Hand-over after the visit to a maker of medicated dressings and patches.

They coat single sheets by hand and want an enclosed, floor-standing ultrasonic spray coating gantry for pilot batches. We expect to sell 60 a year at a mid-market price.

**The work**
- Limp sheets up to 450 x 450 mm, held flat without clips on a support heated to as much as 150 °C.
- Work height between 800 and 1,000 mm.
- Spray from 60 to 200 mm above the support.
- Even passes at 400 mm/s over the whole sheet. A second coat goes on at right angles with the same stripe width, and nobody touches the sheet in between.
- The nozzle returns to a point within 0.1 mm.
- The nozzle mount takes 1 kg beyond the standard head.
- Their process is proven at 60 kHz and 15 W, with liquid at 1 bar and shaping gas at 1.5 bar. A sheet takes up to 20 ml, without a pause in the flow.
- Liquids are water-based and not flammable as sprayed. Solvent is used for wiping down. Spills must stay out of the electrics.

**The operator**
- The door opens with one hand, at no more than 60 N, and stays open.
- Opening it must be impossible while the gantry moves. With it open, motion and spray are off, but the sheet stays held and warm.

**The site**
- 220 V single phase, 2.5 kW at most. Compressed air at 5 bar.
- Exhaust into their 150 mm duct (EN 1506).
- Their standard panel computer has a VESA 100 mount.
- It must pass a doorway 1,300 mm wide and 2,100 mm high. The ceiling is at 2,700 mm, also with the door open.
- No more than 500 kg.

**Our side**
We are a small builder of welded and machined equipment. These numbers pay for one dedicated shaping tool in the whole machine, and two fitters do all the assembly.

---

**What the passes ask for**

The sheet is 450 mm long, and the nozzle has to reach 400 mm/s before its edge. With 20 mm of run-up that is 0.4² / (2 x 0.02) = 4 m/s². I expect the whole bridge with its head to come to about 26 kg, so with the extra 1 kg the Y axis needs 27 x 4 = 108 N, and perhaps as much again for its turning parts.

I could move the sheet instead. But the hot support has to be about 640 mm deep, and 500 mm of travel makes a chamber of 1,140 mm, with heater leads and hoses in motion. A fixed support with everything moving above it fits a frame 952 mm deep, so the bridge moves.

For the drive I compare a toothed belt with a ball screw, both on a 200 W servo of 0.64 N m. A 20-tooth pulley of 5 mm pitch gives 0.64 x 2π / 0.1 = 40 N, so the belt needs a gearbox. A screw of 10 mm lead gives 0.64 x 0.85 x 2π / 0.01 = 340 N rated and three times that at peak. I take the screw, 16 mm in diameter. Its price is whirling. The X screw has 860 mm between bearings. With a 13.5 mm root and the motor end fixed, it whirls at 2.45 x 5,120 x 0.003375 / 0.86² = 57 Hz, or 3,400 rpm. At 400 mm/s it turns at 2,400 rpm. The motor could reach 500 mm/s, but I won't promise that before a test.

**One module, three lengths**

The one special tool goes into an extrusion die. An aluminium U-profile, 82 mm wide, becomes all three axes at 880, 676 and 385 mm. They share carriage, bearing block, end block, caps and sensors. Each has a wide size 12 rail with two blocks, and a thin steel band that closes the slot and rises through the carriage. On X and Y the motor is folded back beside the module on a 1:1 belt, which saves length in the chamber. Z has its motor in line, 5 mm lead and a brake. The brake's 1.27 N m holds about 1,600 N at the screw, against 41 N of weight.

**Carrying the bridge from two walls**

The Y module stands on a shelf on the left wall. The right end of the bridge only follows on an undriven guide. A second driven screw there would keep the bridge square, at the price of another drive and its synchronising. With one screw, the far end pulls on the left carriage. At 4 m/s² that is 11.5 kg x 4 x 0.70 m + 15 kg x 4 x 0.46 m = 60 N m, or 1.2 kN on each of two blocks 50 mm apart. That is under a third of an MGW12C block's dynamic rating of about 3.9 kN, and the far end's lag has to be measured.

Welded walls aren't parallel. If both ends were rigid, the guides would fight over the difference. So the bridge hangs on the right-hand block by a spring steel leaf 0.91 mm thick, 70 mm high, with 54 mm free. It carries the weight on edge and gives sideways at 12EI/L³ = 64 N/mm; 1.5 mm of error costs 96 N. Upright slots level both sides, and slots in the right back plate set the span.

The X module itself is the beam. Between its brackets it spans 556 mm, and 113 N in the middle bends it 113 x 556³ / (48 x 69,000 x 1.5 x 10⁶) = 0.004 mm. But the load hangs about 130 mm in front, and an open profile twists easily: roughly 14,700 x 556 / (4 x 26,000 x 75,000) = 0.001 rad, or 0.4 mm at a tip 350 mm lower. The weight repeats this at each place; what starts and stops add has to be worked out.

The frame is welded box section with posts of 88.9 x 76.2 x 3 mm. Above the deck, 108 N sways four posts by 108 x 776³ / (4 x 12 x 210,000 x 0.89 x 10⁶) = 0.006 mm. Bolted 40 mm aluminium profile, with I near 0.1 x 10⁶ mm⁴, would sway about 0.15 mm, some 27 times as much, and its bolted corners would add to that.

**A spray that turns on its own tip**

Mist leaves an ultrasonic tip slowly, so gas has to shape it. I lay the horn flat and blow a thin curtain of gas down past its tip, which gives a flat fan. A fan is wide in one direction only, so the cross-coat needs a quarter turn. Turning a limp hot sheet is out. A bought pneumatic rotary table, 1.8 N m at 5 bar, turns the nozzle instead, and the tip lies on the table's axis, so it stays in place. The jet block's face slants by 30 degrees and the deflector's lip turns the fan by the same 30, so the fan is aimed straight down, 2 mm ahead of the tip. With a lip of 13 degrees it would lean 17 degrees back under the horn. The stripe would then land 27 to 69 mm from the axis, depending on the spray height, and above about 70 mm the two coats couldn't both reach the whole sheet.

The horn is turned from titanium grade 2. A half wave at 60 kHz is 4,800 / (2 x 60,000) = 40 mm, and from the tip to the end of the back mass it is 42.6 mm, with the piezo rings in between. Its flange sits at the node between two O-rings. A syringe pump of 25 ml covers a 20 ml sheet in one stroke and refills from a one-litre bottle between sheets.

**A hot plate over a cabinet**

Porous ceramic holds the sheet by vacuum over its whole face. It lies on 3 mm of soft silicone in a milled aluminium plate, because aluminium outgrows ceramic. From the middle to a stud is 347 mm, which grows 347 x 23.6 x 10⁻⁶ x 125 = 1 mm. The M8 studs therefore stand in 11 mm holes and slide on glass-mica washers, which wave washers keep pressed. Below the 1,500 W heater, 15 mm of insulating board still passes 0.36 x 0.07 / 0.015 x 100 = 170 W into the cabinet, which has vents and no fan.

The stainless deck is sealed at its sides and rear, and overhangs the fascia by only 0.5 mm. Leads at its front and rear edges pass through collared bushes.

**The door**

The door weighs about 23 kg, and two 450 N gas struts carry it. Shut, its weight turns it with 226 N x 0.61 m = 138 N m, and the struts answer with 900 x 0.105 = 95 N m. At that force it stays shut, and 43 N m over 1.19 m is 36 N at the handle. But gas struts push harder when pressed in, and from 138 / 95 = 1.45 times the force the door would rise by itself. The drawn tube's volume gives about 1.48, so struts with a flatter curve or other mounts are needed. Open at 55 degrees, 171 N m of strut beats 146 N m of weight. With one strut empty, 85 N m remain and the door falls, so one of them must lock mechanically when open. Two dampers catch it as it shuts.

A coded switch with a guard lock lets go only at standstill. Once the door is open, a relay takes the torque off the drives, sets the Z brake, stops pump and generator, and vents the head's air. Heater and vacuum stay on.

**Making, wiring and fitting**

At 60 a year, frame and door are sawn and welded, panels are laser-cut and folded, and bridge and head are milled from flat bar, mostly 12 mm. Belt covers and carriage caps are milled acetal. Panels have 4.8 mm holes for M4, to take up weld scatter.

Eleven cables and tubes go through the Y drag chain, and eight of them on through the X chain. The liquid tube is unbroken from pump to nozzle.

The fitters start with the coated frame, then the cabinet, deck and hot plate. They build each module on the bench, mount Y and the right-hand guide, and run the bridge end to end before tightening its right side. Z, head, chains, panels and door follow. In service the cover band peels back for greasing.

**Check against the brief**

- Sheet 450 x 450 mm: the reach suffices, the coats are to be tested. The tip covers 525 x 499 mm of the ceramic between limit switches. The ceramic's rear 126 mm and left 30 mm are out of reach, so the sheet has to lie forward, and with the run-up only 5 mm are spare at each end of Y. A fan that leans lays the cross-coat further back than the first coat, and 499 - 450 - 20 leaves 29 mm for that. The fan is aimed straight down from a lip 30 mm above the tip. At the largest spray height, 6 degrees of error would shift it by 230 x tan 6° = 24 mm, which with the 2 mm that it starts ahead makes 26 mm at most; 8 degrees would be too much. How straight it really falls is to be tested there.
- Held flat without clips: to be tested on their sheets. Beside the largest, 0.347 - 0.203 = 0.144 m² of ceramic stays bare and leaks, so the ejector's flow must be worked out, or the rest masked.
- Spray height 60 to 200 mm: met, 48 to 251 mm.
- Work height: met, 904 mm.
- 400 mm/s at even speed: force and run-up suffice; whirling is to be tested.
- Cross-coat: provided by the quarter turn, and with run-up at both ends it needs 450 + 2 x 20 = 490 of the 499 mm; equal stripes are to be tested.
- Return within 0.1 mm: to be tested, with the carriage at the far right.
- 1 kg extra: counted in the loads above; the quarter turn with it on is to be tested.
- 60 kHz, 15 W, gas and liquid pressures: to be tested on the first nozzles.
- 20 ml without a pause: met, 25 ml.
- 150 °C: missed. The heater itself runs at 150 °C, so the ceramic's face will stay somewhat below that. How far is to be measured, as is the cabinet's temperature. The heater must run hotter by that much. The vacuum elbow is all metal and rated for 200 °C, like the silicone under the ceramic, because one for 150 °C would leave no room for that.
- Spills: to be tested with water, once the deck's front edge has a lip folded down over the fascia; without it they can run on to the switches.
- Door at 60 N: 36 N calculated, to be tested. The lock's actuator on its open edge hangs at 1,822 mm, so tall operators must duck. The door must open wider to clear their heads; angle, strut mounts and the reach to handle and strut lock have to be worked out, and the 36 N anew.
- Door interlock: provided by the lock and relay; to be tested.
- 2.5 kW: to be measured; heater 1,500, motors 600, 24 V supply 240 and the rest 110 W make 2,450 W before losses. In a pass one axis does most of the work, 2 x 108 x 0.4 / 0.85 = 102 W instead of 600, which makes 1,952 W before losses, so I expect it to hold.
- Duct and screen mount: met, with a 149 mm spigot for the 150 mm duct and screw holes 100 x 100 mm apart.
- Air at 5 bar: regulator and valves take a little of it before the rotary table, so its turn is to be tested at that supply.
- Doorway: met side-on, 1,147 mm wide over bottle holder and duct flange, 1,864 mm high over the lifting eyes.
- Ceiling: met, 2,399 mm with the door open at 55 degrees. Opened wider, even to 90 degrees, it reaches 1,810 + 753 = 2,563 mm at the handle.
- 500 kg: estimated at 400 kg, to be weighed.
- Mid-market price: not costed.
- Two fitters for 60 a year: not shown; the hours per machine have to be added up.

The fan and switches aren't explosion-protected, so flammable sprays stay excluded. Wiping solvent is a risk too, so the controller has a cleaning mode, chosen on the screen before every wipe. It turns the heater off and keeps the door locked until the plate is below 40 °C. After the wipe, vacuum and exhaust run for 30 minutes before the heater may start; whether the ceramic is dry by then is to be tested.

The manual allows 10 ml of ethanol or isopropanol on the cloth. That is 7.9 g, and if all of it turned to vapour in the chamber's 0.8 m³ with the fan stopped, it would make 7.9 / 0.8 = 10 g/m³. Isopropanol burns from about 50 g/m³, ethanol from a little more. Close to the wet ceramic the vapour is richer, so the spot lamp isn't switched during the wipe. Any other solvent needs its own sum.

The door's wider swing, its locking strut, the deck's front lip and the hotter heater setting aren't in the model that follows. Five points hold up its release.

1. Lay out the door's swing and struts.
2. Try the deflector at 200 mm.
3. Measure the ceramic's face, then choose the heater setting.
4. Draw the deck's front lip.
5. Work out the bridge's twist and the ejector's flow.

design.py (build123d, millimetres) builds the pieces and their assembly, and ends with product, the parts list, where each made piece names the folder of its shop programs. Its other words: bodies: what moves as one, the first standing still; joins: how the copies of a body hold; joints: a tree, each at 0 in the pose drawn; stops: copies that meet at the end of a range; loops: pins that close a linkage; couples: gears, screws, belts and cables; followers: pushed along until they touch; cables: drawn only; order: each copy with the way it comes from, and how far; show: about six seconds of the product at work; bends: pressed aside as the other moves; yearly: how many are made in a year; spec: the ratings, loads, sizes and flows of such a product; drives: what moves each axis; tools: tool points with their payload. Part 1 of 6:

FILE: design.py
"""Enclosed ultrasonic spray coating gantry: three ball screw modules and a swivelling fan-spray head over a heated vacuum plate."""

import math
from collections import defaultdict
from contextlib import contextmanager
from functools import cache

from build123d import *


UP, DOWN, LEFT, RIGHT, FRONT, BACK = (0, 0, 1), (0, 0, -1), (-1, 0, 0), (1, 0, 0), (0, -1, 0), (0, 1, 0)

# Threads, clearance holes and counterbores, by the screw's size
PITCH = {3: 0.5, 4: 0.7, 5: 0.8, 6: 1, 8: 1.25, 10: 1.5, 12: 1.75, 16: 2}
CORE = {3: 2.5, 4: 3.3, 5: 4.2, 6: 5, 8: 6.8, 10: 8.5, 12: 10.2, 16: 14}
CLEAR = {3: 3.4, 4: 4.5, 5: 5.5, 6: 6.6, 8: 9}
COUNTERBORE = {3: 6.5, 4: 8, 5: 9.5, 6: 11}
SINK = {3: 3.5, 4: 4.5, 5: 5.5, 6: 6.5}
CAP_HEAD = {3: (5.5, 2.5), 4: (7, 3), 5: (8.5, 4), 6: (10, 5)}  # ISO 4762: head, key
BUTTON_HEAD = {3: (5.7, 1.65, 2), 4: (7.6, 2.2, 2.5), 5: (9.5, 2.75, 3)}  # ISO 7380: head, height, key
DOWEL, DOWEL_L, DOWEL_DEPTH, DOWEL_GRIP, LEAD_IN = 4, 16, 10, 0.02, 0.4
RIVET_HOLE, RIVET_L, RIVET_THREAD = {4: 6, 6: 9}, {4: 10.5, 6: 15}, {4: 6.5, 6: 9}  # rivet nuts in thin walls
PANEL_HOLE, WELD_GAP = 4.8, 1.5  # sheets leave room for the welded frame's scatter
STUD_D, EARTH_STUD_L, TOOTH_T = 4, 12, 0.5  # earth points

# Sheet gauges
SKIN, THICK, BRACKET, SCREEN_PLATE = 1.52, 1.9, 4.76, 6.35

# Welded frame
DECK, ROOF = 900, 1788
BASE = 70  # underside of the frame
POST_W, POST_D, RAIL_H, TOP_H, TRIM = 88.9, 76.2, 50.8, 38.1, 19.05
TUBE_WALL, TRIM_WALL = 3, 1.5
IN_X, IN_Y = 495, 400  # the posts' inner faces
OUT_X, OUT_Y = IN_X + POST_W, IN_Y + POST_D
POST_X, POST_Y = IN_X + POST_W / 2, IN_Y + POST_D / 2
SIDE_X = OUT_X - TRIM  # the side frames' inner face
RAIL_TOP = DECK - THICK
FLOOR_TOP = BASE + RAIL_H + THICK
HEADER_TOP = ROOF - TOP_H
HEADER_LOW = HEADER_TOP - POST_D
JAMB_Y = IN_Y - TRIM
BEARER_H, BEARER_HOLES = 25.4, (-247, -42, 163, 368)
PANEL_Y = 428  # the side panels' and the rear frame's screws
UPPER_Z = tuple(930 + 195 * k for k in range(5))
LOWER_Z = (130, 510, 600, 850)
FASCIA_LOW, FASCIA_RAIL, FASCIA_RAIL_HOLES, FASCIA_ROW = 550, (25.4, 50.8), (-330, 0, 330), 12  # a rail backs the joint of fascia and front cover
JOIST_X, JOIST_HOLES = 392, (-337, 0, 337)
ROOF_HALF, ROOF_LIP, ROOF_HOLES = 440, 20, (-330, 0, 330)
FOOT_PLATE_T, FOOT_THREAD, BREATHER, BREATHER_Y = 15.88, 16, 6, 386
PANEL_HALF = 580
WINDOW_HALF, WINDOW_LOW, WINDOW_TOP, REAR_FRAME_Y = 439, 920, 1672, 455
STIFFENER_Z, STIFFENER_L, STIFFENER_H = 1337, 860, 74
SILL_X, SILL_HOLES, SILL_STEP_Y, SILL_STEP = 559, (-300, -100, 100, 300), 340, 12
DUCT, DUCT_X, DUCT_Y, DUCT_HOLE = 50, -523.5, 374, 42
LEAD_HOLE, LEAD_HOLES, LEAD_Y, LEAD_COLLAR = 13, (-290, -272, 240), 465, 8  # leads pass the deck behind the rear frame
DRIP_EDGE, BEAD, BEAD_DEPTH = 2, 3, 8  # the deck overhangs the fascia, and is sealed at its sides and rear
VENT_L, VENT_W, VENT_PITCH = 60, 6, (80, 16)

# Substrate plate
PLATE_W, PLATE_T, PLATE_TOP, PLATE_RIM, PLATE_CORNER = 570, 25.4, DECK + 4, 6, 8
PLATE_D, PLATE_Y = 640, -65
CERAMIC_T, CERAMIC_GAP, GROOVE_W, GROOVE_D, GROOVE_PITCH = 6, 1.5, 12, 3, 120
BED_T = 3  # hot, the plate outgrows the ceramic by 0.9 at the corners, which shears this bed by 30 %
MAT_T, LAGGING_T, SHIELD_T, SHIELD_X, SHIELD_Y = 2, 15, 0.91, 180, (-180, -60, 60, 180)  # board and shield press the heater on, and keep its heat from the cabinet
THERMOSTAT_X, THERMOSTAT, ELBOW_WAY = 100, (40, 30), (30, 60)
STUD_X, STUD_Y, STUD_L, STUD_DEPTH, CARRIER_T = 230, 260, 65, 10, 9.525  # levelling studs
CARRIER_TOP, MICA_T, STUD_HOLE, WAVE_GAP = RAIL_TOP - RAIL_H, 3, 11, 0.7  # the hot plate grows 1 mm at each stud, and slides under wave washers
DRIP_SEAL, DRIP_SEAL_H, PLATE_EARTH_Y = 6, 20, 295
PLATE_GAP, BEZEL_W = 2, 45
PROBE_AT = (45, 313)
SPOT_Y = -212  # the gooseneck lamp's foot

# Linear module: x along it from the motor end, y across, z up from its underside
MOD_HALF, SHOULDER_H, WALL_HALF, WALL_TOP, CHANNEL_HALF = 41, 38, 28.5, 63, 25.5
LIP_HALF, LIP_LOW, MAGNET_W, MAGNET_T = 22, 59.5, 3, 1  # the strip lies on magnetic tape in the walls' lips
RAIL_SEAT, SEAT_HALF, SEAT_RISE, DATUM_H = 7, 14, 1, 1.5  # rail and blocks are pushed against milled shoulders
GROOVE_Z, GROOVE_SIDE = (12, 16), 2
MOUNT_ROW, MOUNT_FIRST, MOUNT_PITCH = 34, 22, 100
END_HALF, END_TOP, END_SCREW_Y, END_SCREW_Z = 40, 64, 33.5, (6.5, 30.5)
BEARING_BLOCK_T, END_BLOCK_T, NEAR_PLUG, FAR_PLUG, PLUG_HALF, PLUG_Z = 15, 12, 12, 22, 25, (22, 50, 56)
STRIP_Z, STRIP_W, STRIP_T, CLAMP_L, CLAMP_Y = 62.8, 50, 0.15, 12, 14
RAMP_X, RAMP_R = (32, 52), 55  # the strip rises inside the carriage, bent to 260 MPa
SCREW_Z, SCREW_D, JOURNAL_D, SHAFT_D = 42, 16, 10, 8
FIXED_D, FIXED_W, FIXED_PROUD, SHAFT_HOLE = 26, 8, 2, 21  # a pair of 7000 angular-contact bearings
SHIM_T, TAPE_W, TAPE_T = 0.3, 5, 0.5
FLOAT_D, FLOAT_W, FLOAT_ROOM = 22, 7, 1.5  # 608 bearing, free to slide as the screw warms
NUT_D, NUT_L, NUT_FLANGE, NUT_FLANGE_T, NUT_FLATS, NUT_CIRCLE = 28, 37, 48, 10, 40, 38  # DIN 69051 ball nut
GUIDE_W, GUIDE_H, GUIDE_PITCH, GUIDE_SINK, GUIDE_GAP = 24, 8.5, 40, 4.5, 2  # MGW12 rail
BLOCK_W, BLOCK_L, BLOCK_H, BLOCK_HOLES, BLOCK_AT = 40, 46, 14, (15, 28), 25  # MGW12C block
CARRIAGE_L, CARRIAGE_HALF, CARRIAGE_TOP, CAP_L, CAP_TOP, CAP_BEVEL = 100, 39, 78, 15, 77, 5
CORE_HALF, CORE_TOP, WING_HALF, WING_LOW, WING_TOP, LAND_IN = 21.5, 62, 22, 63.7, 69.5, 26
POCKET_HALF, POCKET_MOUTH, POCKET_FLOOR, WEB = 17.5, 10, 25.5, (12, 10)
LAND_X, LAND_Y, CAP_SCREW_Z, CAP_SINK, CAP_LOW = 38, 32.5, 68.5, 8, 58.5
CAP_LEG, CAP_ROOF, CAP_NOSE, CAP_RELIEF = 30.5, 63.5, 3, (27.5, 66)  # the caps' noses lay the strip down again
FLAG_L, FLAG_T, FLAG_Z, FLAG_SCREW = 16, 1.21, (47, 73), (5.5, 68.5)
SENSOR_Y, SENSOR_L, SENSOR_HOLES, SENSOR_FOOT = 35, 26, 9.5, 4
BUFFER_D, BUFFER_L, BUFFER_Y = 12, 11, 17.25  # a pair takes 6 J in 5 mm, with 6 mm free before metal meets
MOTOR, MOTOR_L, MOTOR_CAP, MOTOR_FLANGE = 60, 73, 21, 6.5
MOTOR_PILOT, MOTOR_CIRCLE, MOTOR_SHAFT, MOTOR_SHAFT_L = 50, 70, 14, 30  # the 60 mm servo flange
PLUG_OUT, POWER_PLUG, ENCODER_PLUG = 37, (-10, -50), (10, -76)  # where the motor's leads leave
BELT_CENTRES, MOTOR_PLATE_T, MOTOR_PLATE_Y, MOTOR_PLATE_H, COVER_T, COVER_SINK = 80, 12, (-27, 115), 64, 30, 6
COVER_WALL, COVER_BEVEL, COVER_ROOM, TIE_HOLE_Y = 4, 2, (2, 83), 44
TAKE_UP, NUT_SLOT, NUT_SINK = 2, 8.2, 5.2  # the motor slides either way to tension its belt
TEETH, TOOTH_PITCH, PULLEY_D, PULLEY_HUB, PULLEY_L, BELT_W = 20, 5, 30.7, 8, 22, 10  # HTD 5M
MOUNT_L, MOUNT_BORE, MOUNT_FLOOR, HATCH_L, HATCH_SCREW = 58, 46, 7.5, 36, (12, 24)
COUPLING_D, COUPLING_L, CLAMP_SCREW_Y = 30, 32, 10
LENGTH = {"X": 880, "Y": 676, "Z": 385}
DRAWN = {"X": 109, "Y": 95, "Z": 116}  # where each carriage stands on its module
LIMITS = {"X": (-21, 550), "Y": (-9, 491), "Z": (-28, 175)}  # where the limit switches trip
X_STROKE, STOP_HALF, STOP_FLOOR, STOP_TOP = 560, (11, 24), 26, 49  # X is stopped before its chain ends
LEAD = {"X": 10, "Y": 10, "Z": 5}
SHAFT_END = {"X": -46, "Y": -46, "Z": -41}
MOTOR_TORQUE, MOTOR_RPM, EFFICIENCY = (0.64, 1.91), 3000, {"X": 0.85, "Y": 0.85, "Z": 0.9}
SENSOR_SIDE = {"X": -1, "Y": 1, "Z": 1}

# Y axis on the left wall, guide on the right wall
Y_X, Y_START, SHELF_TOP = -462, 384, 1165
SHELF_W, SHELF_T, WALL_PLATE_H, BAR_T, BAR_HALF = 158.75, 19.05, 101.6, 15.875, 398
SHELF_FRONT = Y_START - LENGTH["Y"] - END_BLOCK_T
SHELF_SCREWS, WALL_ROWS = (-270, -60, 150, 330), (-101, -45)
GUSSET_W, GUSSET_H, GUSSET_T, GUSSET_TIP, GUSSET_SCREW = 62, 58, 9.53, 8, (14, 30)
GUSSETS = [-215 + 105 * k for k in range(6)]
BAR_Z, BAR_H, BAR_ROW, LEVEL_SLOT = 1296, 139.7, 56, 12  # both sides are set level in their slots
TRACK_H, TRACK_T, TRACK_FLOOR, TRACK_HALF, TRACK_Y, TRACK_STOP_Z = 70, 21, 9, 18, (-266, 394), 27
TRACK_HOLES = [-235 + 100 * k for k in range(7)]
RUNNER_L, RUNNER_T, RUNNER_Y, RUNNER_HOLES = 100, 35, 290, (35, 24)
LEAF_L, LEAF_T, SPACER_W = 90, 0.91, 16  # the bridge hangs on the right-hand block by a leaf, which gives sideways at 64 N a mm

# Bridge
PLATE = 12  # the milled plates of bridge and head
X_START, X_BACK, FOOT_T = -424, 291, 20
Y_SEAT = (Y_X, Y_START - DRAWN["Y"], SHELF_TOP + CARRIAGE_TOP)
X_Z = Y_SEAT[2] + FOOT_T + MOD_HALF
FOOT_REACH, FOOT_FRONT, LEFT_BACK_X = 237, -31, (-35, 190)
FOOT_SCREWS, LEFT_TRAY_SCREWS = (-20, 85, 175), (40, 110)
CHEEK_X, CHEEK_T, CHEEK_Y, SHOE_L, SHOE_FRONT = 484, 16, (-64, 46), 200, -59
SHOE_SCREWS, RIGHT_TRAY_SCREWS, SLOT_PLAY = (-165, -110, -30), (-50, -20), 6
CHEEK_SCREWS = [(-45, -CHEEK_T / 2), (-15, -CHEEK_T / 2), (PLATE / 2, 25), (PLATE / 2, 60)]
SPACER_T = (SIDE_X - BAR_T - RUNNER_T - CHEEK_X - CHEEK_T - LEAF_T) / 2
Z_X, Z_START = X_START + DRAWN["X"], 1448
Z_BACK = X_BACK - CARRIAGE_TOP - PLATE
ADAPTER_W, ADAPTER_Z = 96, (1075, 1480)

# Drag chains
LINK, CHAIN_W, CHAIN_H, CHAIN_WALL, CHAIN_BAR, END_LINK = 20, 52, 32, 6, 3, 38
BEND_LINKS = {"X": 11, "Y": 12}  # their upper runs are straight, without camber
CHAIN_RISE = {axis: LINK / math.tan(math.pi / 2 / count) for axis, count in BEND_LINKS.items()}
END_HOLE, LANE_PITCH, LANE_ROW = (26, 11), 6.5, 3.5
Y_CHAIN_X, Y_BEND, Y_RUNS = -534, 0, (12, 13)  # links in the lower and the upper run
X_CHAIN_Y, X_BEND, X_RUNS = 311, 15, (15, 15)
X_ANCHOR = X_BEND - X_RUNS[0] * LINK - END_HOLE[0]
TRAY_X, TRAY_Y, TRAY_LIP = (-435, 480), (283, 345), 22
TRAY_TOP = X_Z + MOD_HALF + BRACKET
Y_LIFT, X_LIFT = SHELF_TOP + CHAIN_RISE["Y"], TRAY_TOP + CHAIN_RISE["X"]  # the seats of the moving ends
Y_HANGER_SCREWS, Y_HANGER_Z, X_HANGER_SCREWS, X_HANGER_Z = (-22, 0), 1294, (-22, 14), 1462

# Head: from the middle of the Z carriage's face
HEAD_AT = (Z_X, Z_BACK - CARRIAGE_TOP, Z_START - DRAWN["Z"])
FRONT_LOW, FRONT_TOP, LEDGE_FRONT = -108, 49, -69
RIB_H, RIB_W, RIB_TIP = 150, 52, 4
RIB_SCREWS, RIB_FOOT_SCREW, LEDGE_SCREW = (-85, -35), -48, 26
TUBE_HOLE, TUBE_WAY = 6.5, (-20, -30, -70)  # the gas tube passes the rib and the ledge
SWIVEL_X, SWIVEL_Y, SWIVEL_RANGE = 88, -10.5, 90
TURNER_W, TURNER_L, TURNER_H, TURNER_HOLES, TURNER_PORTS = 65, 117, 37, 38, (-38, -14)
TABLE_D, TABLE_H, TABLE_CIRCLE = 46, 17, 32

# Nozzle and its holder: from the horn's tip, which lies on the swivel's axis
HOLDER_X, HOLDER_TOE, HOLDER_LOW, HOLDER_STEP, HOLDER_TOP, HOLDER_HALF = (25, 47), 68, -23, 4, 68, 19
SWIVEL_PLATE_X, SWIVEL_PLATE_HALF, HOLDER_SCREW = (-37, 51), 22, (5, 13)
TIP_AT = (HEAD_AT[0] + SWIVEL_X, HEAD_AT[1] + SWIVEL_Y, HEAD_AT[2] + FRONT_LOW - TABLE_H - PLATE - HOLDER_TOP)
GAS_Z, GAS_BORE, JET_SCREW, SEAL_D, SEAL_DEPTH = 51, 4.2, (6, 61), 8.2, 1.2
JET_CORNER, JET_SLANT, JET_FACE, JET_TOP, JET_HALF = (3, 59), 30, 32, 67, 12
VANE_START, VANE_L, VANE_T, VANE_HALF, VANE_SCREW, ORIFICE_AT, ORIFICE, LIP_TURN = 5, 26, 7, 7.5, (22, 4), 12, 1.5, 30  # the lip undoes the jet block's slant
# With its stack the horn rings at 60 kHz, with its node at the flange; a tenth off its tip raises that by 0.15 kHz
HORN_L, STEM_D, STEM_L, HORN_D, NODE_D, NODE_Z, STACK_Z = 47, 7, 15, 16, 26.4, (26, 28), 30  # behind the stem
BOLT_D, BOLT_END, TAIL_D, TAIL_ROOM = 8, 44, 6, 6.6  # M8 x 1; the tail is free, and sealed by an O-ring
PORT_D, PORT_PITCH, PORT_CORE, PORT_THREAD, PORT_DEPTH = 6.35, 0.907, 5.4, 5.5, 7  # 1/4-28 UNF flat-bottom liquid port
FEED_BORE, TIP_BORE, TIP_BORE_L = 3, 1.5, 15
PIEZO_T, PIEZO_HOLE, ELECTRODE_T, MASS_L, FLATS, TAB_TURN = 3, 9, 0.3, 6, 14, (150, 210)
SHELL_D, SHELL_Z, SHELL_BORE, SHELL_MOUTH = 32, (22.5, 52), 27, 18
NOSE_D, NOSE_END, CLOCK_FLAT = 30, 28, (10, 0.8)  # the shell stops on a shoulder in the holder, and the set screw clocks it by a flat
SEAL_ROOM, SKIRT_D, SKIRT_BORE, LID_Z, SOCKET_R = 1.6, 26.9, 23, (45.5, 57), 9.6
DOG_Z, DOG_TIP, DOG_HOLE = 48.5, 11.6, 3.1  # two set screws pin the cap, which goes in without turning
SMA_D, SMA_PITCH, SMA_CORE, SMA_THREAD, SMA_PIN_HOLE = 6.35, 0.706, 5.6, 4.5, 3.2  # 1/4-36 UNS
SHELL_PLAY, LID_D = 0.02, 31
FILTER_AT, FILTER_D, FILTER_L = (5, -45, -175), 14, 44

DOOR_OPEN, DOOR_Y, DOOR_LOW, DOOR_HALF, DOOR_TUBE, PANE_T = 55, -480, 880, 510, (50.8, 25.4), 4
LUG, LUG_L, ARM_H, ARM_T, ARM_TAIL, PIVOT_D, BUSH_D = 44.45, 60, 38.1, 12.7, 22, 10, 12
PIVOT_Y, PIVOT_Z, HANDLE = 200, ROOF + LUG / 2, 180
CRANK, LOBE = (190, 30), 15  # the struts' balls lie ahead of the pivots and under them: the door stays open, and stays shut
DOOR_TOP = PIVOT_Z - ARM_H / 2 - BRACKET  # a cap closes each stile, and the arm lies on it
PANE_LAP = (38, 14)
SWITCH_X, SWITCH_HOLES, SWITCH_Y, LOCK = -160, 36, -455, (88, 30, 40)
BUMPER_D, BUMPER_X, BUMPER_Z = 9.5, 504.5, 950  # the shut door lies on two rubber bumpers
# Gas struts and their brackets
STRUT_BLOCK_Y, STRUT_PLATE_W, STRUT_PLATE_T, STRUT_PLATE_Z = (-275, 5), 68, 9.53, (1562, 1746)
STRUT_Y, STRUT_Z, STRUT_D, STRUT_TUBE, BALL_D, BALL_OUT, STRUT_SCREW = -188, 1601, 18, 230, 10, 14, (22, 22)
ARM_X = SIDE_X - POST_W - STRUT_PLATE_T
LUG_X = ARM_X + ARM_T + 1.2
STOP_X, STOP_Y, STOP_LUG = 467.5, -242, (50, 38.1, 12.7)
DAMPER_STROKE, DAMPER_SPARE = 10, 1

# Fan and lamps
FAN, FAN_T, FAN_Z, FAN_HOLES, FAN_BORE, GUARD_WIRE, GUARD_T = 150, 50, 1079, 59, 144, 1.6, 1.8
GASKET_T, GASKET_W, SPIGOT_D, SPIGOT_L, SPIGOT_PORT = 2.5, 6, 149, 70, (14, 82)  # EN 1506 spigot for a 150 duct
LAMP_L, LAMP_X, LAMP_H, LAMP_D, LAMP_CLIP, LAMP_PLUG = 880, -24, 30, 24, 338, 26

# Cabinet
CHASSIS_Y, CHASSIS_HALF, CHASSIS_LIP = 312, 430, 40
DRIVE_X, DRIVE_Z, DRIVE, DRIVE_PLUGS = {"Y": -350, "X": -280, "Z": -210}, 680, (40, 130, 150), 4
BOARD_AT, BOARD, BOARD_CORNER, BOARD_HOLES, STANDOFF = (-40, 680), (130, 80, 1.6), 3, (60, 35), 10
BOARD_PLUGS = {"24 V": (-45, -33), "brake": (-14, -33), "gas": (14, -33), "swivel": (27.5, -33), "vacuum": (41, -33),
               "X": (-42, 33), "Y": (-18, 33), "Z": (24, 33), "controller": (54, 0)}
CONTROLLER_AT, CONTROLLER = (220, 680), (170, 45, 110)
DIN_Z, DIN_L, DIN_HOLES = 450, 560, (-260, 0, 260)
DIN_GEAR = {"Breaker": (-220, 36, 72, 85), "Terminal block": (-160, 52, 48, 60), "Contactor": (-85, 45, 86, 78), "Fuse holder": (14, 53, 64, 80),
            "Safety relay": (56, 23, 114, 99), "Door relay": (82, 23, 114, 99), "Power supply": (140, 60, 113, 125), "Heater relay": (215, 23, 100, 98)}  # place, width, depth, height
FILTER_BOX_AT, FILTER_BOX = (-220, 260), (58, 40, 90)
VALVES_AT, VALVES = (150, 260), (110, 55, 70)
DUMP_AT, DUMP = (280, 260), (40, 50, 70)
TRAP_AT, TRAP, EJECTOR_AT, EJECTOR = (360, 500), (50, 50, 130), (260, 420), (30, 60, 90)  # outside, on the cabinet's back
GENERATOR_AT, GENERATOR = (-180, -120), (240, 200, 90)
FASCIA_Z, PUMP_X, PUMP = 710, -330, (66, 120, 230)
FASCIA_GEAR = {"Regulator": -170, "Start button": 60, "Reset button": 120, "Stop button": 220, "Isolator": 340}
SCREEN_AT, SCREEN, VESA = (810, UPPER_Z[3]), (390, 45, 250), 100
VALVE_Z = FASCIA_Z + PUMP[2] / 2 - 30
BOTTLE_AT, BOTTLE, HOLDER = (-455, 590), (101, 230), (116, 120, 140)  # a one-litre GL 45 bottle, and its holder's width, depth and height
RING_Z = (14, 34)  # a second ring holds the bottle's foot
SCREEN_GLAND, LIQUID_GLAND, MAINS_GLAND, GAS_INLET = (450, 800), (-260, VALVE_Z), (-455, 260), (455, 260)
EJECTOR_GLAND, SIGNAL_GLAND, VACUUM_GLAND = (455, 340), (455, 420), (455, 500)
FASCIA_EARTH, COVER_EARTH, BACK_EARTH, REAR_EARTH, SIDE_EARTH, DECK_EARTH = (400, 620), (400, 300), (-455, 340), (465, 945), (0, 490), (310, 100)


def both(v):
    return (-v, v)


def grid(xs, ys, zs):
    """Points at every x, y and z; a single number stands for a list of one."""
    xs, ys, zs = (v if isinstance(v, (list, tuple)) else [v] for v in (xs, ys, zs))
    return [(x, y, z) for x in xs for y in ys for z in zs]


def corners(circle):
    """The two coordinates of four holes on a bolt circle, at 45 degrees."""
    return both(circle / 2 * math.sqrt(0.5))


def shifted(values, by):
    return [v + by for v in values]


def moved(points, by):
    return [tuple(Vector(p) + Vector(by)) for p in points]


def facing(point, way):
    """A place at the point whose z points the given way."""
    return Plane(point, z_dir=way).location


def block(xs, ys, zs, mode=Mode.ADD):
    with Locations(tuple(sum(v) / 2 for v in (xs, ys, zs))):
        Box(*(abs(v[1] - v[0]) for v in (xs, ys, zs)), mode=mode)


def pegs(points, way, d, length, mode=Mode.ADD):
    with Locations(*[facing(p, way) for p in points]):
        Cylinder(d / 2, length, align=(Align.CENTER, Align.CENTER, Align.MIN), mode=mode)


def holes(points, into, d, depth):
    pegs(points, into, d, depth, Mode.SUBTRACT)


def tapped(points, into, size, depth):
    """Blind threads; the tap drill runs on for three pitches."""
    holes(points, into, size, depth)
    holes(points, into, CORE[size], depth + 3 * PITCH[size])


def counterbored(points, into, size, through, sink=None):
    holes(points, into, CLEAR[size], through)
    holes(points, into, COUNTERBORE[size], sink or SINK[size])


def seat(points, into, d, depth):
    """A bore that fits, with its lead-in."""
    holes(points, into, d, depth)
    with Locations(*[facing(p, into) for p in points]):
        Cone(d / 2 + LEAD_IN, d / 2, LEAD_IN, align=(Align.CENTER, Align.CENTER, Align.MIN), mode=Mode.SUBTRACT)


def dowel_holes(points, into, depth=0, tight=False):
    """The first locates; the second, a tenth wider, only keeps the piece from turning. Without a depth, the drill runs on past the reamer."""
    for point, d in zip(points, (DOWEL - DOWEL_GRIP,) * 2 if tight else (DOWEL, DOWEL + 0.1)):
        seat([point], into, d, depth or DOWEL_L / 2 + 0.5)
        if not depth:
            holes([point], into, round(d - 0.2, 1), DOWEL_DEPTH)


def levelling_slots(points, into, size, through):
    """Upright, and counterbored."""
    for width, depth in ((CLEAR[size], through), (COUNTERBORE[size], SINK[size])):
        with BuildSketch(*[Plane(p, x_dir=UP, z_dir=into) for p in points]) as sketch:
            SlotCenterToCenter(LEVEL_SLOT, width)
        extrude(sketch.sketch, amount=depth, mode=Mode.SUBTRACT)


def hexagon(point, way, flats, length, mode=Mode.ADD):
    with BuildSketch(Plane(point, z_dir=way)) as section:
        RegularPolygon(flats / 2, 6, major_radius=False)
    extrude(section.sketch, amount=length, mode=mode)


def outline(plane, points):
    """A sketch through the points; a third number rounds that corner."""
    with BuildSketch(plane) as sketch:
        Polygon(*[p[:2] for p in points], align=None)
        for x, y, radius in (p for p in points if len(p) == 3):
            fillet(sketch.vertices().sort_by_distance((x, y, 0))[0], radius)
    return sketch.sketch


def prism(plane, points, amount, mode=Mode.ADD):
    extrude(outline(plane, points), amount=amount, dir=plane.z_dir, mode=mode)


def turned(points, mode=Mode.ADD):
    """Revolves a half section, given as (radius, z), about z."""
    revolve(outline(Plane.XZ, points), Axis.Z, mode=mode)


def mirrored(half):
    """An outline that is symmetric about its first coordinate's zero."""
    return [*half, *[(-p[0], *p[1:]) for p in reversed(half)]]


def bend_radius(t):
    return t if t < BRACKET else 1.5 * t


def fold(plane, path, t, width):
    """Sheet folded at right angles; the metal lies left of the path."""
    ways = [(Vector(*b) - Vector(*a)).normalized() for a, b in zip(path, path[1:])]
    near, far = [], []
    for point, before, after in zip(path, [None, *ways], [*ways, None]):
        across = sum((Vector(-w.Y, w.X) for w in (before, after) if w is not None), Vector()) * t
        radii = [(), ()] if before is None or after is None else [(bend_radius(t),), (bend_radius(t) + t,)][::-1 if before.cross(after).Z > 0 else 1]
        near.append((*point, *radii[0]))
        far.append((point[0] + across.X, point[1] + across.Y, *radii[1]))
    prism(plane, near + far[::-1], width)


def box_tube(plane, w, h, wall, length):
    """Box section about the origin, along the plane's normal."""
    with BuildSketch(plane.offset(-length / 2)) as section:
        RectangleRounded(w, h, 1.5 * wall)
        RectangleRounded(w - 2 * wall, h - 2 * wall, 0.5 * wall, mode=Mode.SUBTRACT)
    extrude(section.sketch, amount=length)


def panel(xs, zs, t, screws, radius=3):
    """An upright panel that lies on y = 0 and faces the front, with holes for M4."""
    prism(Plane.XZ, [(xs[0], zs[0], radius), (xs[1], zs[0], radius), (xs[1], zs[1], radius), (xs[0], zs[1], radius)], t)
    holes(screws, FRONT, PANEL_HOLE, t)


def vents(x, z, columns, rows):
    with BuildSketch(Plane.XZ) as slots:
        with Locations((x, z)), GridLocations(*VENT_PITCH, columns, rows):
            SlotOverall(VENT_L, VENT_W)
    extrude(slots.sketch, amount=SKIN, mode=Mode.SUBTRACT)


# ---------------------------------------------------------------- Frame, panels and deck

POST_L, JAMB_L = ROOF - BASE, HEADER_LOW - RAIL_TOP
POST_MID = (ROOF + BASE) / 2
CARRIER_L = 2 * JOIST_X + RAIL_H
STRUT_BLOCK_L = STRUT_BLOCK_Y[1] - STRUT_BLOCK_Y[0]
STRUT_BLOCK_MID = (SIDE_X - POST_W / 2, sum(STRUT_BLOCK_Y) / 2, HEADER_LOW + POST_D / 2)
STRUT_SCREWS = grid(0, (-STRUT_SCREW[0], 0, STRUT_SCREW[0]), shifted(both(STRUT_SCREW[1]), STRUT_BLOCK_MID[2] - STRUT_Z))
SWITCH_SCREWS = shifted(both(SWITCH_HOLES), SWITCH_X)
UPPER_SIDE_SCREWS = grid(both(PANEL_Y), 0, shifted(UPPER_Z, -DECK))
LOWER_SIDE_SCREWS = grid(both(PANEL_Y), 0, shifted(LOWER_Z, -DECK))
UPPER_REAR_SCREWS = grid(both(POST_X), 0, shifted(UPPER_Z, -DECK))
LOWER_REAR_SCREWS = grid(both(POST_X), 0, shifted(LOWER_Z, -DECK))
FASCIA_SCREWS = [p for p in LOWER_REAR_SCREWS if p[2] > FASCIA_LOW - DECK] + grid(FASCIA_RAIL_HOLES, 0, FASCIA_LOW + FASCIA_ROW - DECK)
FRONT_COVER_SCREWS = [p for p in LOWER_REAR_SCREWS if p[2] < FASCIA_LOW - DECK] + grid(FASCIA_RAIL_HOLES, 0, FASCIA_LOW - FASCIA_ROW - DECK)
LOWER_PANEL_Z = (BASE + 5 - DECK, -3)
FAN_SCREWS = grid(both(FAN_HOLES), 0, both(FAN_HOLES))
JOIST_SCREWS = grid(both(JOIST_X), JOIST_HOLES, 0)
GENERATOR_SCREWS = grid(both(GENERATOR[0] / 2 + 8), both(GENERATOR[1] / 2 - 20), 0)
PUMP_SCREWS = grid(both(PUMP[0] / 2 - 10), 0, both(PUMP[2] / 2 + 8))
SCREEN_SCREWS = grid(both(VESA / 2), 0, both(VESA / 2))  # VESA 100
LEAD_WAYS = grid(LEAD_HOLES, LEAD_Y, 0) + [(-LEAD_HOLES[-1], -LEAD_Y, 0)]
PLATE_STUDS = grid(both(STUD_X), both(STUD_Y), 0)
SHIELD_SCREWS = grid(both(SHIELD_X), SHIELD_Y, 0)
BACK_GLANDS = {MAINS_GLAND: 16, GAS_INLET: 12, EJECTOR_GLAND: 12, SIGNAL_GLAND: 12, VACUUM_GLAND: 12}
BACK_BOXES = {"Liquid trap": (TRAP_AT, TRAP), "Vacuum ejector": (EJECTOR_AT, EJECTOR)}
HOLDER_BOLTS, BOTTLE_Y = grid(both(25), 0, (25, HOLDER[2] - 25)), -BOTTLE[0] / 2 - 12


def on_panel(place):
    return (place[0], 0, place[1] - DECK)


def on_back(place):
    """The rear panels are turned round."""
    return (-place[0], 0, place[1] - DECK)


def ears(size):
    """The two screws of a box on a panel."""
    return grid(0, 0, both(size[2] / 2 + 7))


@cache
def make_post():
    with BuildPart() as post:
        box_tube(Plane.XY, POST_W, POST_D, TUBE_WALL, POST_L)
        heights = shifted(LOWER_Z + UPPER_Z, -POST_MID)
        holes(grid(POST_W / 2, PANEL_Y - POST_Y, heights), LEFT, RIVET_HOLE[4], POST_W)
        holes(grid(0, POST_D / 2, heights), FRONT, RIVET_HOLE[4], TUBE_WALL)
    return post.part


@cache
def make_foot_plate():
    with BuildPart() as plate:  # closes each end of a post, for a foot or a lifting eye
        with BuildSketch():
            RectangleRounded(POST_W, POST_D, 1.5 * TUBE_WALL)
        extrude(amount=-FOOT_PLATE_T)
        holes([(0, 0, 0)], DOWN, FOOT_THREAD, FOOT_PLATE_T)
    return plate.part


@cache
def make_base_side_rail():
    with BuildPart() as rail:
        box_tube(Plane.XZ, POST_W, RAIL_H, TUBE_WALL, 2 * IN_Y)
    return rail.part


@cache
def make_base_cross_rail():
    with BuildPart() as rail:
        box_tube(Plane.YZ, POST_D, RAIL_H, TUBE_WALL, 2 * IN_X)
    return rail.part


@cache
def make_deck_side_rail():
    with BuildPart() as rail:
        box_tube(Plane.XZ, POST_W, RAIL_H, TUBE_WALL, 2 * IN_Y)
        holes(grid(POST_X - SILL_X, SILL_HOLES, RAIL_H / 2), DOWN, RIVET_HOLE[4], TUBE_WALL)
        holes([(POST_X + DUCT_X, DUCT_Y, RAIL_H / 2)], DOWN, DUCT_HOLE, RAIL_H)  # the cables rise into the duct
    return rail.part


@cache
def make_deck_cross_rail():
    with BuildPart() as rail:
        box_tube(Plane.YZ, POST_D, RAIL_H, TUBE_WALL, 2 * IN_X)
        holes(grid(LEAD_HOLES, LEAD_Y - POST_Y, RAIL_H / 2), DOWN, LEAD_HOLE, RAIL_H)
        holes(grid([-x for x in SWITCH_SCREWS], -SWITCH_Y - POST_Y, RAIL_H / 2), DOWN, RIVET_HOLE[4], TUBE_WALL)
    return rail.part


@cache
def make_fascia_rail():
    with BuildPart() as rail:
        box_tube(Plane.YZ, *FASCIA_RAIL, THICK, 2 * IN_X)
        holes(grid(FASCIA_RAIL_HOLES, -FASCIA_RAIL[0] / 2, both(FASCIA_ROW)), BACK, RIVET_HOLE[4], THICK)
    return rail.part


@cache
def make_joist():
    with BuildPart() as joist:  # under the deck and under the floor pan
        box_tube(Plane.XZ, RAIL_H, RAIL_H, TUBE_WALL, 2 * IN_Y)
        holes(grid(0, JOIST_HOLES, RAIL_H / 2), DOWN, RIVET_HOLE[4], RAIL_H)
        holes([(0, SPOT_Y, RAIL_H / 2)], DOWN, CLEAR[8], RAIL_H)
    return joist.part


@cache
def make_plate_carrier():
    with BuildPart() as carrier:
        Box(CARRIER_L, RAIL_H, CARRIER_T)
        holes(grid(both(STUD_X), 0, CARRIER_T / 2), DOWN, STUD_HOLE, CARRIER_T)
        holes([(0, 0, CARRIER_T / 2)], DOWN, 4, CARRIER_T)  # the frame's earth
    return carrier.part


@cache
def make_top_side_rail():
    with BuildPart() as rail:
        box_tube(Plane.XZ, POST_D, TOP_H, TUBE_WALL, 2 * IN_Y)
        holes([(POST_D / 2, BREATHER_Y, 0)], LEFT, BREATHER, POST_D)  # lets the air out in the coating oven
    return rail.part


@cache
def make_top_cross_rail():
    with BuildPart() as rail:
        box_tube(Plane.YZ, POST_D, TOP_H, TUBE_WALL, 2 * IN_X)
        holes(grid(ROOF_HOLES, 0, TOP_H / 2), DOWN, RIVET_HOLE[4], TUBE_WALL)
        holes(grid(both(LAMP_CLIP), -POST_D / 2, 0), BACK, RIVET_HOLE[4], TUBE_WALL)
    return rail.part


@cache
def make_header():
    with BuildPart() as header:
        box_tube(Plane.XZ, TRIM, POST_D, TRIM_WALL, 2 * IN_Y)
    return header.part


@cache
def make_jamb():
    with BuildPart() as jamb:
        box_tube(Plane.XY, TRIM, TRIM, TRIM_WALL, JAMB_L)
    return jamb.part


@cache
def make_kerb():
    with BuildPart() as kerb:
        box_tube(Plane.XZ, TRIM, TRIM, TRIM_WALL, 2 * JAMB_Y)
    return kerb.part


@cache
def make_bearer():
    with BuildPart() as bearer:  # behind the wall plate and the backing bar
        Box(TRIM, 2 * JAMB_Y, BEARER_H)
        holes(grid(TRIM / 2, BEARER_HOLES, 0), LEFT, 6, TRIM)
    return bearer.part


@cache
def make_strut_block():
    with BuildPart() as tube:
        box_tube(Plane.XZ, POST_W, POST_D, TUBE_WALL, STRUT_BLOCK_L)
        holes([(POST_W / 2, y + STRUT_Y - STRUT_BLOCK_MID[1], z + STRUT_Z - STRUT_BLOCK_MID[2]) for _, y, z in STRUT_SCREWS], LEFT, RIVET_HOLE[6], TUBE_WALL)
    return tube.part


@cache
def make_stop_lug():
    with BuildPart() as lug:
        length, width, t = STOP_LUG
        block((-12, length - 12), both(width / 2), (0, t))
        holes([(0, 0, t)], DOWN, 12, t)  # M12 x 1
    return lug.part


@cache
def make_hinge_lug():
    with BuildPart() as lug:
        block((0, LUG_L), both(LUG / 2), both(LUG / 2))
        tapped([(0, 0, 0)], RIGHT, 8, 16)
    return lug.part


@cache
def make_deck():
    with BuildPart() as deck:
        with BuildSketch():
            with Locations((0, -(WELD_GAP + DRIP_EDGE) / 2)):
                RectangleRounded(2 * (IN_X - WELD_GAP), 2 * OUT_Y - WELD_GAP + DRIP_EDGE, 2)
            with Locations((0, PLATE_Y)):
                RectangleRounded(PLATE_W + 4 * PLATE_GAP, PLATE_D + 4 * PLATE_GAP, 3 + 2 * PLATE_GAP, mode=Mode.SUBTRACT)
        extrude(amount=-THICK)
        holes(JOIST_SCREWS + grid(SWITCH_SCREWS, SWITCH_Y, 0), DOWN, PANEL_HOLE, THICK)
        holes([(-JOIST_X, SPOT_Y, 0), (*PROBE_AT, 0)], DOWN, CLEAR[8], THICK)
        holes(LEAD_WAYS, DOWN, LEAD_HOLE + 1, THICK)
        holes([(*DECK_EARTH, 0)], DOWN, STUD_D, THICK)  # under the bezel
    return deck.part


@cache
def make_bezel():
    with BuildPart() as bezel:
        with BuildSketch():
            RectangleRounded(PLATE_W + 2 * BEZEL_W, PLATE_D + 2 * BEZEL_W, 4)
            RectangleRounded(PLATE_W + 2 * PLATE_GAP, PLATE_D + 2 * PLATE_GAP, 3, mode=Mode.SUBTRACT)
        extrude(amount=SKIN)
    return bezel.part


@cache
def make_sill():
    with BuildPart() as sill:
        end = IN_Y - WELD_GAP
        path = [(-end, SILL_STEP), (-SILL_STEP_Y - THICK, SILL_STEP), (-SILL_STEP_Y - THICK, 0), (SILL_STEP_Y + THICK, 0), (SILL_STEP_Y + THICK, SILL_STEP), (end, SILL_STEP)]
        fold(Plane.YZ.offset(POST_X - SIDE_X + WELD_GAP), path, THICK, SIDE_X - IN_X - WELD_GAP)
        holes(grid(POST_X - SILL_X, SILL_HOLES, 0), UP, PANEL_HOLE, THICK)
        holes([(POST_X + DUCT_X, DUCT_Y, SILL_STEP)], UP, DUCT_HOLE, THICK)
    return sill.part


@cache
def make_rear_frame():
    with BuildPart() as frame:
        reach, inside = IN_Y + 2 - REAR_FRAME_Y, IN_X - WELD_GAP - SKIN
        fold(Plane.XY, [(-inside, reach), (-inside, 0), (inside, 0), (inside, reach)], SKIN, HEADER_TOP - DECK - WELD_GAP)
        block(both(WINDOW_HALF), (0, SKIN), (WINDOW_LOW - DECK, WINDOW_TOP - DECK), Mode.SUBTRACT)
        belt = shifted(both(MOTOR_PLATE_H / 2 + 3), SHELF_TOP + SCREW_Z - DECK)  # the Y belt's cover comes off through this notch
        block((-IN_X, -WINDOW_HALF), (-8, SKIN), belt, Mode.SUBTRACT)
        holes(grid(IN_X, PANEL_Y - REAR_FRAME_Y, shifted(UPPER_Z, -DECK)), LEFT, PANEL_HOLE, 2 * IN_X)
    return frame.part


@cache
def make_rear_panel():
    with BuildPart() as sheet:
        panel(both(PANEL_HALF), (0, ROOF - DECK), SKIN, UPPER_REAR_SCREWS)
        holes([(x, y, z + FAN_Z - DECK) for x, y, z in FAN_SCREWS], FRONT, CLEAR[4], SKIN)
        holes([(0, 0, FAN_Z - DECK)], FRONT, FAN_BORE, SKIN)
        holes([on_back(REAR_EARTH)], FRONT, STUD_D, SKIN)  # behind the rear frame
    return sheet.part


@cache
def make_stiffener():
    with BuildPart() as hat:
        edge, crown, depth = STIFFENER_H / 2, STIFFENER_H / 2 - 16, 12
        fold(Plane.YZ.offset(-STIFFENER_L / 2), [(0, -edge), (0, -crown), (-depth, -crown), (-depth, crown), (0, crown), (0, edge)], SKIN, STIFFENER_L)
    return hat.part


@cache
def make_side_panel():
    with BuildPart() as sheet:
        panel(both(OUT_Y - 4), (0, ROOF - DECK), SKIN, UPPER_SIDE_SCREWS)
    return sheet.part


@cache
def make_cabinet_side():
    with BuildPart() as sheet:
        panel(both(OUT_Y - 4), LOWER_PANEL_Z, SKIN, LOWER_SIDE_SCREWS)
        for z in (220, 760):
            vents(0, z - DECK, 4, 4)
        holes([on_panel(SIDE_EARTH)], FRONT, STUD_D, SKIN)
    return sheet.part


@cache
def make_cabinet_back():
    with BuildPart() as sheet:
        panel(both(PANEL_HALF), LOWER_PANEL_Z, SKIN, LOWER_REAR_SCREWS)
        for place, d in BACK_GLANDS.items():
            holes([on_back(place)], FRONT, d + 0.5, SKIN)
        for place, size in BACK_BOXES.values():
            holes(moved(ears(size), on_back(place)), FRONT, CLEAR[4], SKIN)
        holes([on_back(BACK_EARTH)], FRONT, STUD_D, SKIN)
    return sheet.part


@cache
def make_front_cover():
    with BuildPart() as sheet:
        panel(both(PANEL_HALF), (LOWER_PANEL_Z[0], FASCIA_LOW - DECK - 1.5), SKIN, FRONT_COVER_SCREWS)
        holes([on_panel(COVER_EARTH)], FRONT, STUD_D, SKIN)
    return sheet.part


@cache
def make_fascia():
    with BuildPart() as sheet:
        z = FASCIA_Z - DECK
        panel(both(PANEL_HALF), (FASCIA_LOW - DECK + 1.5, LOWER_PANEL_Z[1]), SKIN, FASCIA_SCREWS)
        holes(moved(PUMP_SCREWS, (PUMP_X, 0, z)) + moved(HOLDER_BOLTS, on_panel(BOTTLE_AT)), FRONT, CLEAR[4], SKIN)
        holes([on_panel(FASCIA_EARTH)], FRONT, STUD_D, SKIN)
        block(shifted(both(PUMP[0] / 2 - 6), PUMP_X), (-SKIN, 0), shifted(both(PUMP[2] / 2 - 6), z), Mode.SUBTRACT)
        holes(grid(list(FASCIA_GEAR.values()), 0, z), FRONT, 22.4, SKIN)  # IEC 60947 22 mm holes
        holes([on_panel(SCREEN_GLAND), on_panel(LIQUID_GLAND)], FRONT, 12.5, SKIN)
    return sheet.part


@cache
def make_bottle_holder():
    with BuildPart() as holder:
        w, depth, h = HOLDER
        fold(Plane.YZ.offset(-w / 2), [(-depth, h), (-SKIN, h), (-SKIN, 0), (-depth, 0)], SKIN, w)
        holes([(0, BOTTLE_Y, h)], UP, BOTTLE[0] + 2, SKIN)
        holes(HOLDER_BOLTS, FRONT, CLEAR[4], SKIN)
    return holder.part


@cache
def make_bottle_ring():
    with BuildPart() as ring:
        (w, depth, _), (low, top) = HOLDER, RING_Z
        fold(Plane.YZ.offset(-w / 2), [(-2 * SKIN, top), (-2 * SKIN, low), (-depth, low)], SKIN, w)
        holes([(0, BOTTLE_Y, low)], DOWN, BOTTLE[0] + 2, SKIN)
        holes([(x, -SKIN, z) for x, _, z in HOLDER_BOLTS if z < top], FRONT, CLEAR[4], SKIN)
    return ring.part


@cache
def make_roof():
    with BuildPart() as roof:
        fold(Plane.XZ.offset(-OUT_Y), [(-ROOF_HALF, ROOF_LIP), (-ROOF_HALF, 0), (ROOF_HALF, 0), (ROOF_HALF, ROOF_LIP)], SKIN, 2 * OUT_Y)
        holes(grid(ROOF_HOLES, both(POST_Y), 0), UP, PANEL_HOLE, SKIN)
    return roof.part


@cache
def make_floor_pan():
    with BuildPart() as pan:
        with BuildSketch():
            RectangleRounded(2 * (IN_X - WELD_GAP), 2 * (OUT_Y - WELD_GAP), 2)
        extrude(amount=-THICK)
        holes(JOIST_SCREWS, DOWN, PANEL_HOLE, THICK)
        holes(moved(GENERATOR_SCREWS, (*GENERATOR_AT, 0)), DOWN, RIVET_HOLE[4], THICK)
    return pan.part


CHASSIS_H = RAIL_TOP - RAIL_H - FLOOR_TOP - 2 * WELD_GAP
BOXES = [*[((x, DRIVE_Z), DRIVE) for x in DRIVE_X.values()], (CONTROLLER_AT, CONTROLLER), (FILTER_BOX_AT, FILTER_BOX), (VALVES_AT, VALVES), (DUMP_AT, DUMP)]
BOARD_SCREWS = grid((0, *both(BOARD_HOLES[0])), both(BOARD_HOLES[1]), 0)
BOARD_PLACE = Pos(BOARD_AT[0], THICK - STANDOFF, BOARD_AT[1]) * Rot(90, 0, 0)
CHASSIS_NUTS = [(x, 0, z + dz) for (x, z), size in BOXES for _, _, dz in ears(size)] + grid(DIN_HOLES, 0, DIN_Z)
EARTH_AT, FRAME_EARTH = (-330, 0, 260), (0, PLATE_Y + STUD_Y, CARRIER_TOP - CARRIER_T)


@cache
def make_mounting_plate():
    with BuildPart() as plate:
        fold(Plane.YZ.offset(-CHASSIS_HALF), [(CHASSIS_LIP, CHASSIS_H), (0, CHASSIS_H), (0, 0), (CHASSIS_LIP, 0)], THICK, 2 * CHASSIS_HALF)
        holes(grid(both(JOIST_X), JOIST_HOLES[-1] - CHASSIS_Y, 0), UP, PANEL_HOLE, CHASSIS_H)
        holes(moved(CHASSIS_NUTS, (0, 0, -FLOOR_TOP)), BACK, RIVET_HOLE[4], THICK)
        holes(moved([EARTH_AT], (0, 0, -FLOOR_TOP)), BACK, STUD_D, THICK)
        holes([(x + BOARD_AT[0], 0, y + BOARD_AT[1] - FLOOR_TOP) for x, y, _ in BOARD_SCREWS], BACK, 4.2, THICK)
    return plate.part


@cache
def make_screen_bracket():
    with BuildPart() as bracket:
        reach, rows = SCREEN_AT[0] - POST_X, shifted(UPPER_Z[2:], -SCREEN_AT[1])
        prism(Plane.XZ, [(-22, rows[0] - 20, 8), (44, rows[0] - 20, 20), (reach + 70, -70, 12), (reach + 70, 70, 12), (44, rows[-1] + 20, 20), (-22, rows[-1] + 20, 8)], SCREEN_PLATE)
        holes(grid(0, 0, rows) + moved(SCREEN_SCREWS, (reach, 0, 0)), FRONT, CLEAR[4], SCREEN_PLATE)
    return bracket.part


def vacuum_grooves(z, depth):
    with BuildSketch(Plane.XY.offset(z)) as grooves:
        SlotCenterToCenter(4 * GROOVE_PITCH + 80, GROOVE_W, rotation=90)
        with GridLocations(0, GROOVE_PITCH, 1, 5):
            SlotCenterToCenter(4 * GROOVE_PITCH, GROOVE_W)
    extrude(grooves.sketch, amount=-depth, mode=Mode.SUBTRACT)


@cache
def make_substrate_plate():
    with BuildPart() as plate:
        with BuildSketch():
            RectangleRounded(PLATE_W, PLATE_D, 3)
        extrude(amount=-PLATE_T)
        with BuildSketch():
            RectangleRounded(PLATE_W - 2 * PLATE_RIM, PLATE_D - 2 * PLATE_RIM, PLATE_CORNER)
        extrude(amount=-CERAMIC_T - BED_T, mode=Mode.SUBTRACT)
        vacuum_grooves(-CERAMIC_T - BED_T, GROOVE_D)
        holes([(0, 0, -PLATE_T)], UP, 5, PLATE_T)  # vacuum port
        tapped(at_z(PLATE_STUDS, -PLATE_T), UP, 8, STUD_DEPTH)
        tapped(at_z(SHIELD_SCREWS, -PLATE_T) + [(0, PLATE_EARTH_Y, -PLATE_T)], UP, 4, 10)  # the shield's screws, and its earth
    return plate.part


def underlay(t, screw_hole):
    """What lies under the hot plate, with ways for its studs, its earth, the vacuum elbow and the thermostat."""
    with BuildSketch() as sheet:
        RectangleRounded(PLATE_W - 4, PLATE_D - 4, 3)
        with Locations((THERMOSTAT_X, 0)):
            RectangleRounded(*shifted(THERMOSTAT, 8), 3, mode=Mode.SUBTRACT)
        with Locations((0, ELBOW_WAY[1] / 2)):
            SlotCenterToCenter(*ELBOW_WAY[::-1], rotation=90, mode=Mode.SUBTRACT)
    extrude(sheet.sketch, amount=-t)
    holes(PLATE_STUDS + [(0, PLATE_EARTH_Y, 0)], DOWN, 18, t)
    holes(SHIELD_SCREWS, DOWN, screw_hole, t)


@cache
def make_heat_shield():
    with BuildPart() as shield:
        underlay(SHIELD_T, CLEAR[5])
    return shield.part


# ---------------------------------------------------------------- Door

DOOR_MID_Y = DOOR_Y - DOOR_TUBE[1] / 2
STILE_L, STILE_X, STILE_MID = DOOR_TOP - DOOR_LOW, DOOR_HALF - DOOR_TUBE[0] / 2, (DOOR_TOP + DOOR_LOW) / 2
DOOR_RAIL_L = 2 * (DOOR_HALF - DOOR_TUBE[0])
DOOR_RAIL_Z = (DOOR_LOW + DOOR_TUBE[0] / 2, DOOR_TOP - DOOR_TUBE[0] / 2)
ARM_L = PIVOT_Y + ARM_TAIL - DOOR_Y + DOOR_TUBE[1]
MAGNET_UP, HANDLE_DOWN = 10, 12  # from the middle of the lower rail
PANE_HALF, PANE_Z = DOOR_RAIL_L / 2 + PANE_LAP[0], (DOOR_RAIL_Z[0], DOOR_RAIL_Z[1] + PANE_LAP[1])

@cache
def make_door_arm():
    with BuildPart() as arm:
        (ahead, under), half = CRANK, ARM_H / 2
        lobe = [(2 * LOBE + under - ahead, -half, 20), (LOBE - ahead, -under - LOBE, 12), (-LOBE - ahead, -under - LOBE, 12), (-2 * LOBE - under - ahead, -half, 20)]
        prism(Plane.YZ.offset(-ARM_T / 2), [(ARM_TAIL - ARM_L, half), (ARM_TAIL, half, 6), (ARM_TAIL, -half, 6), *lobe, (ARM_TAIL - ARM_L, -half)], ARM_T)
        holes([(ARM_T / 2, 0, 0)], LEFT, BUSH_D, ARM_T)
        holes([(ARM_T / 2, -ahead, -under)], LEFT, 8, ARM_T)
    return arm.part


@cache
def make_door_stile():
    with BuildPart() as stile:
        box_tube(Plane.XY, *DOOR_TUBE, THICK, STILE_L)
    return stile.part


@cache
def make_stile_cap():
    with BuildPart() as cap:  # leads the arm's moment into all four walls of the stile
        with BuildSketch():
            RectangleRounded(*DOOR_TUBE, 1.5 * THICK)
        extrude(amount=BRACKET)
    return cap.part


@cache
def make_upper_door_rail():
    with BuildPart() as rail:
        box_tube(Plane.YZ, *DOOR_TUBE[::-1], THICK, DOOR_RAIL_L)
    return rail.part


@cache
def make_lower_door_rail():
    with BuildPart() as rail:
        box_tube(Plane.YZ, *DOOR_TUBE[::-1], THICK, DOOR_RAIL_L)
        holes(grid(SWITCH_SCREWS, DOOR_TUBE[1] / 2, MAGNET_UP), FRONT, RIVET_HOLE[4], THICK)
        holes(grid(both(HANDLE / 2), -DOOR_TUBE[1] / 2, -HANDLE_DOWN), BACK, CLEAR[6], THICK)
        holes(grid(both(HANDLE / 2), DOOR_TUBE[1] / 2, -HANDLE_DOWN), FRONT, COUNTERBORE[6], THICK)
    return rail.part


@cache
def make_strut_plate():
    with BuildPart() as plate:
        half, (low, top) = STRUT_PLATE_W / 2, shifted(STRUT_PLATE_Z, -STRUT_Z)
        with BuildSketch(Plane.YZ):
            with Locations((0, low + half)):
                Circle(half)
                Rectangle(STRUT_PLATE_W, top - low - half, align=(Align.CENTER, Align.MIN))
        extrude(amount=STRUT_PLATE_T)
        holes(STRUT_SCREWS, RIGHT, CLEAR[6], STRUT_PLATE_T)
        holes([(0, 0, 0)], RIGHT, 8, STRUT_PLATE_T)
    return plate.part


# ---------------------------------------------------------------- Linear modules

END_SCREWS = grid(0, both(END_SCREW_Y), END_SCREW_Z)
END_DOWELS = grid(0, both(END_SCREW_Y), sum(END_SCREW_Z) / 2)
NUT_SCREWS = grid(0, corners(NUT_CIRCLE), shifted(corners(NUT_CIRCLE), SCREW_Z))  # the motor's seat uses the same circle
MOTOR_SCREWS = grid(0, corners(MOTOR_CIRCLE), shifted(corners(MOTOR_CIRCLE), SCREW_Z))
MOTOR_NUTS = moved(MOTOR_SCREWS, (-MOTOR_PLATE_T, BELT_CENTRES, 0))
BLOCK_SCREWS = grid(both(BLOCK_HOLES[0] / 2), both(BLOCK_HOLES[1] / 2), 0)
LAND_SCREWS, LAND_DOWELS = grid(both(LAND_X), both(LAND_Y), 0), grid(0, both(LAND_Y), 0)
COVER_SCREWS = [(0, MOTOR_PLATE_Y[0] + 7.5, SCREW_Z + z) for z in both(20)] + [(0, BELT_CENTRES + 28.5, SCREW_Z + z) for z in both(14)]
HATCH_SCREWS = grid(both(HATCH_SCREW[0]), both(HATCH_SCREW[1]), 0)
BLOCK_TOP, REBATE_HALF = RAIL_SEAT + BLOCK_H, STRIP_W / 2 + 0.2
BASE_PROFILE = mirrored([(MOD_HALF, 0, 0.5), (MOD_HALF, GROOVE_Z[0], 0.5), (MOD_HALF - GROOVE_SIDE, GROOVE_Z[0], 0.5), (MOD_HALF - GROOVE_SIDE, GROOVE_Z[1], 0.5),
                         (MOD_HALF, GROOVE_Z[1], 0.5), (MOD_HALF, SHOULDER_H, 1), (WALL_HALF, SHOULDER_H, 0.5), (WALL_HALF, WALL_TOP, 1), (REBATE_HALF, WALL_TOP),
                         (REBATE_HALF, STRIP_Z - MAGNET_T), (LIP_HALF, STRIP_Z - MAGNET_T), (LIP_HALF, LIP_LOW, 0.5), (CHANNEL_HALF, LIP_LOW, 1),
                         (CHANNEL_HALF, RAIL_SEAT - SEAT_RISE, 2), (SEAT_HALF, RAIL_SEAT - SEAT_RISE), (SEAT_HALF, RAIL_SEAT + DATUM_H)])
END_PROFILE = mirrored([(END_HALF, 0, 1), (END_HALF, SHOULDER_H, 1), (WALL_HALF, SHOULDER_H, 2.5), (WALL_HALF, END_TOP, 1)])
PLUG_PROFILE = mirrored([(PLUG_HALF, PLUG_Z[0], 2), (PLUG_HALF, PLUG_Z[1]), (CORE_HALF, PLUG_Z[2], 7), (CORE_HALF, STRIP_Z)])


def at_x(points, x):
    return [(x, y, z) for _, y, z in points]


def at_z(points, z):
    return [(x, y, z) for x, y, _ in points]


def mount_rows(axis):
    return list(range(MOUNT_FIRST, LENGTH[axis] - 20, MOUNT_PITCH))


def guide_span(axis):
    return NEAR_PLUG + GUIDE_GAP, LENGTH[axis] - FAR_PLUG - GUIDE_GAP


def guide_holes(axis):
    start, end = guide_span(axis)
    count = int((end - start - 16) // GUIDE_PITCH)
    return [(start + end) / 2 + GUIDE_PITCH * (k - count / 2) for k in range(count + 1)]


def sensor_places(axis):
    """The near limit, the home sensor and the far limit."""
    near, far = (DRAWN[axis] + v + s * FLAG_L / 2 for v, s in zip(LIMITS[axis], both(1)))
    return [near, near + SENSOR_L + 0.5, far]
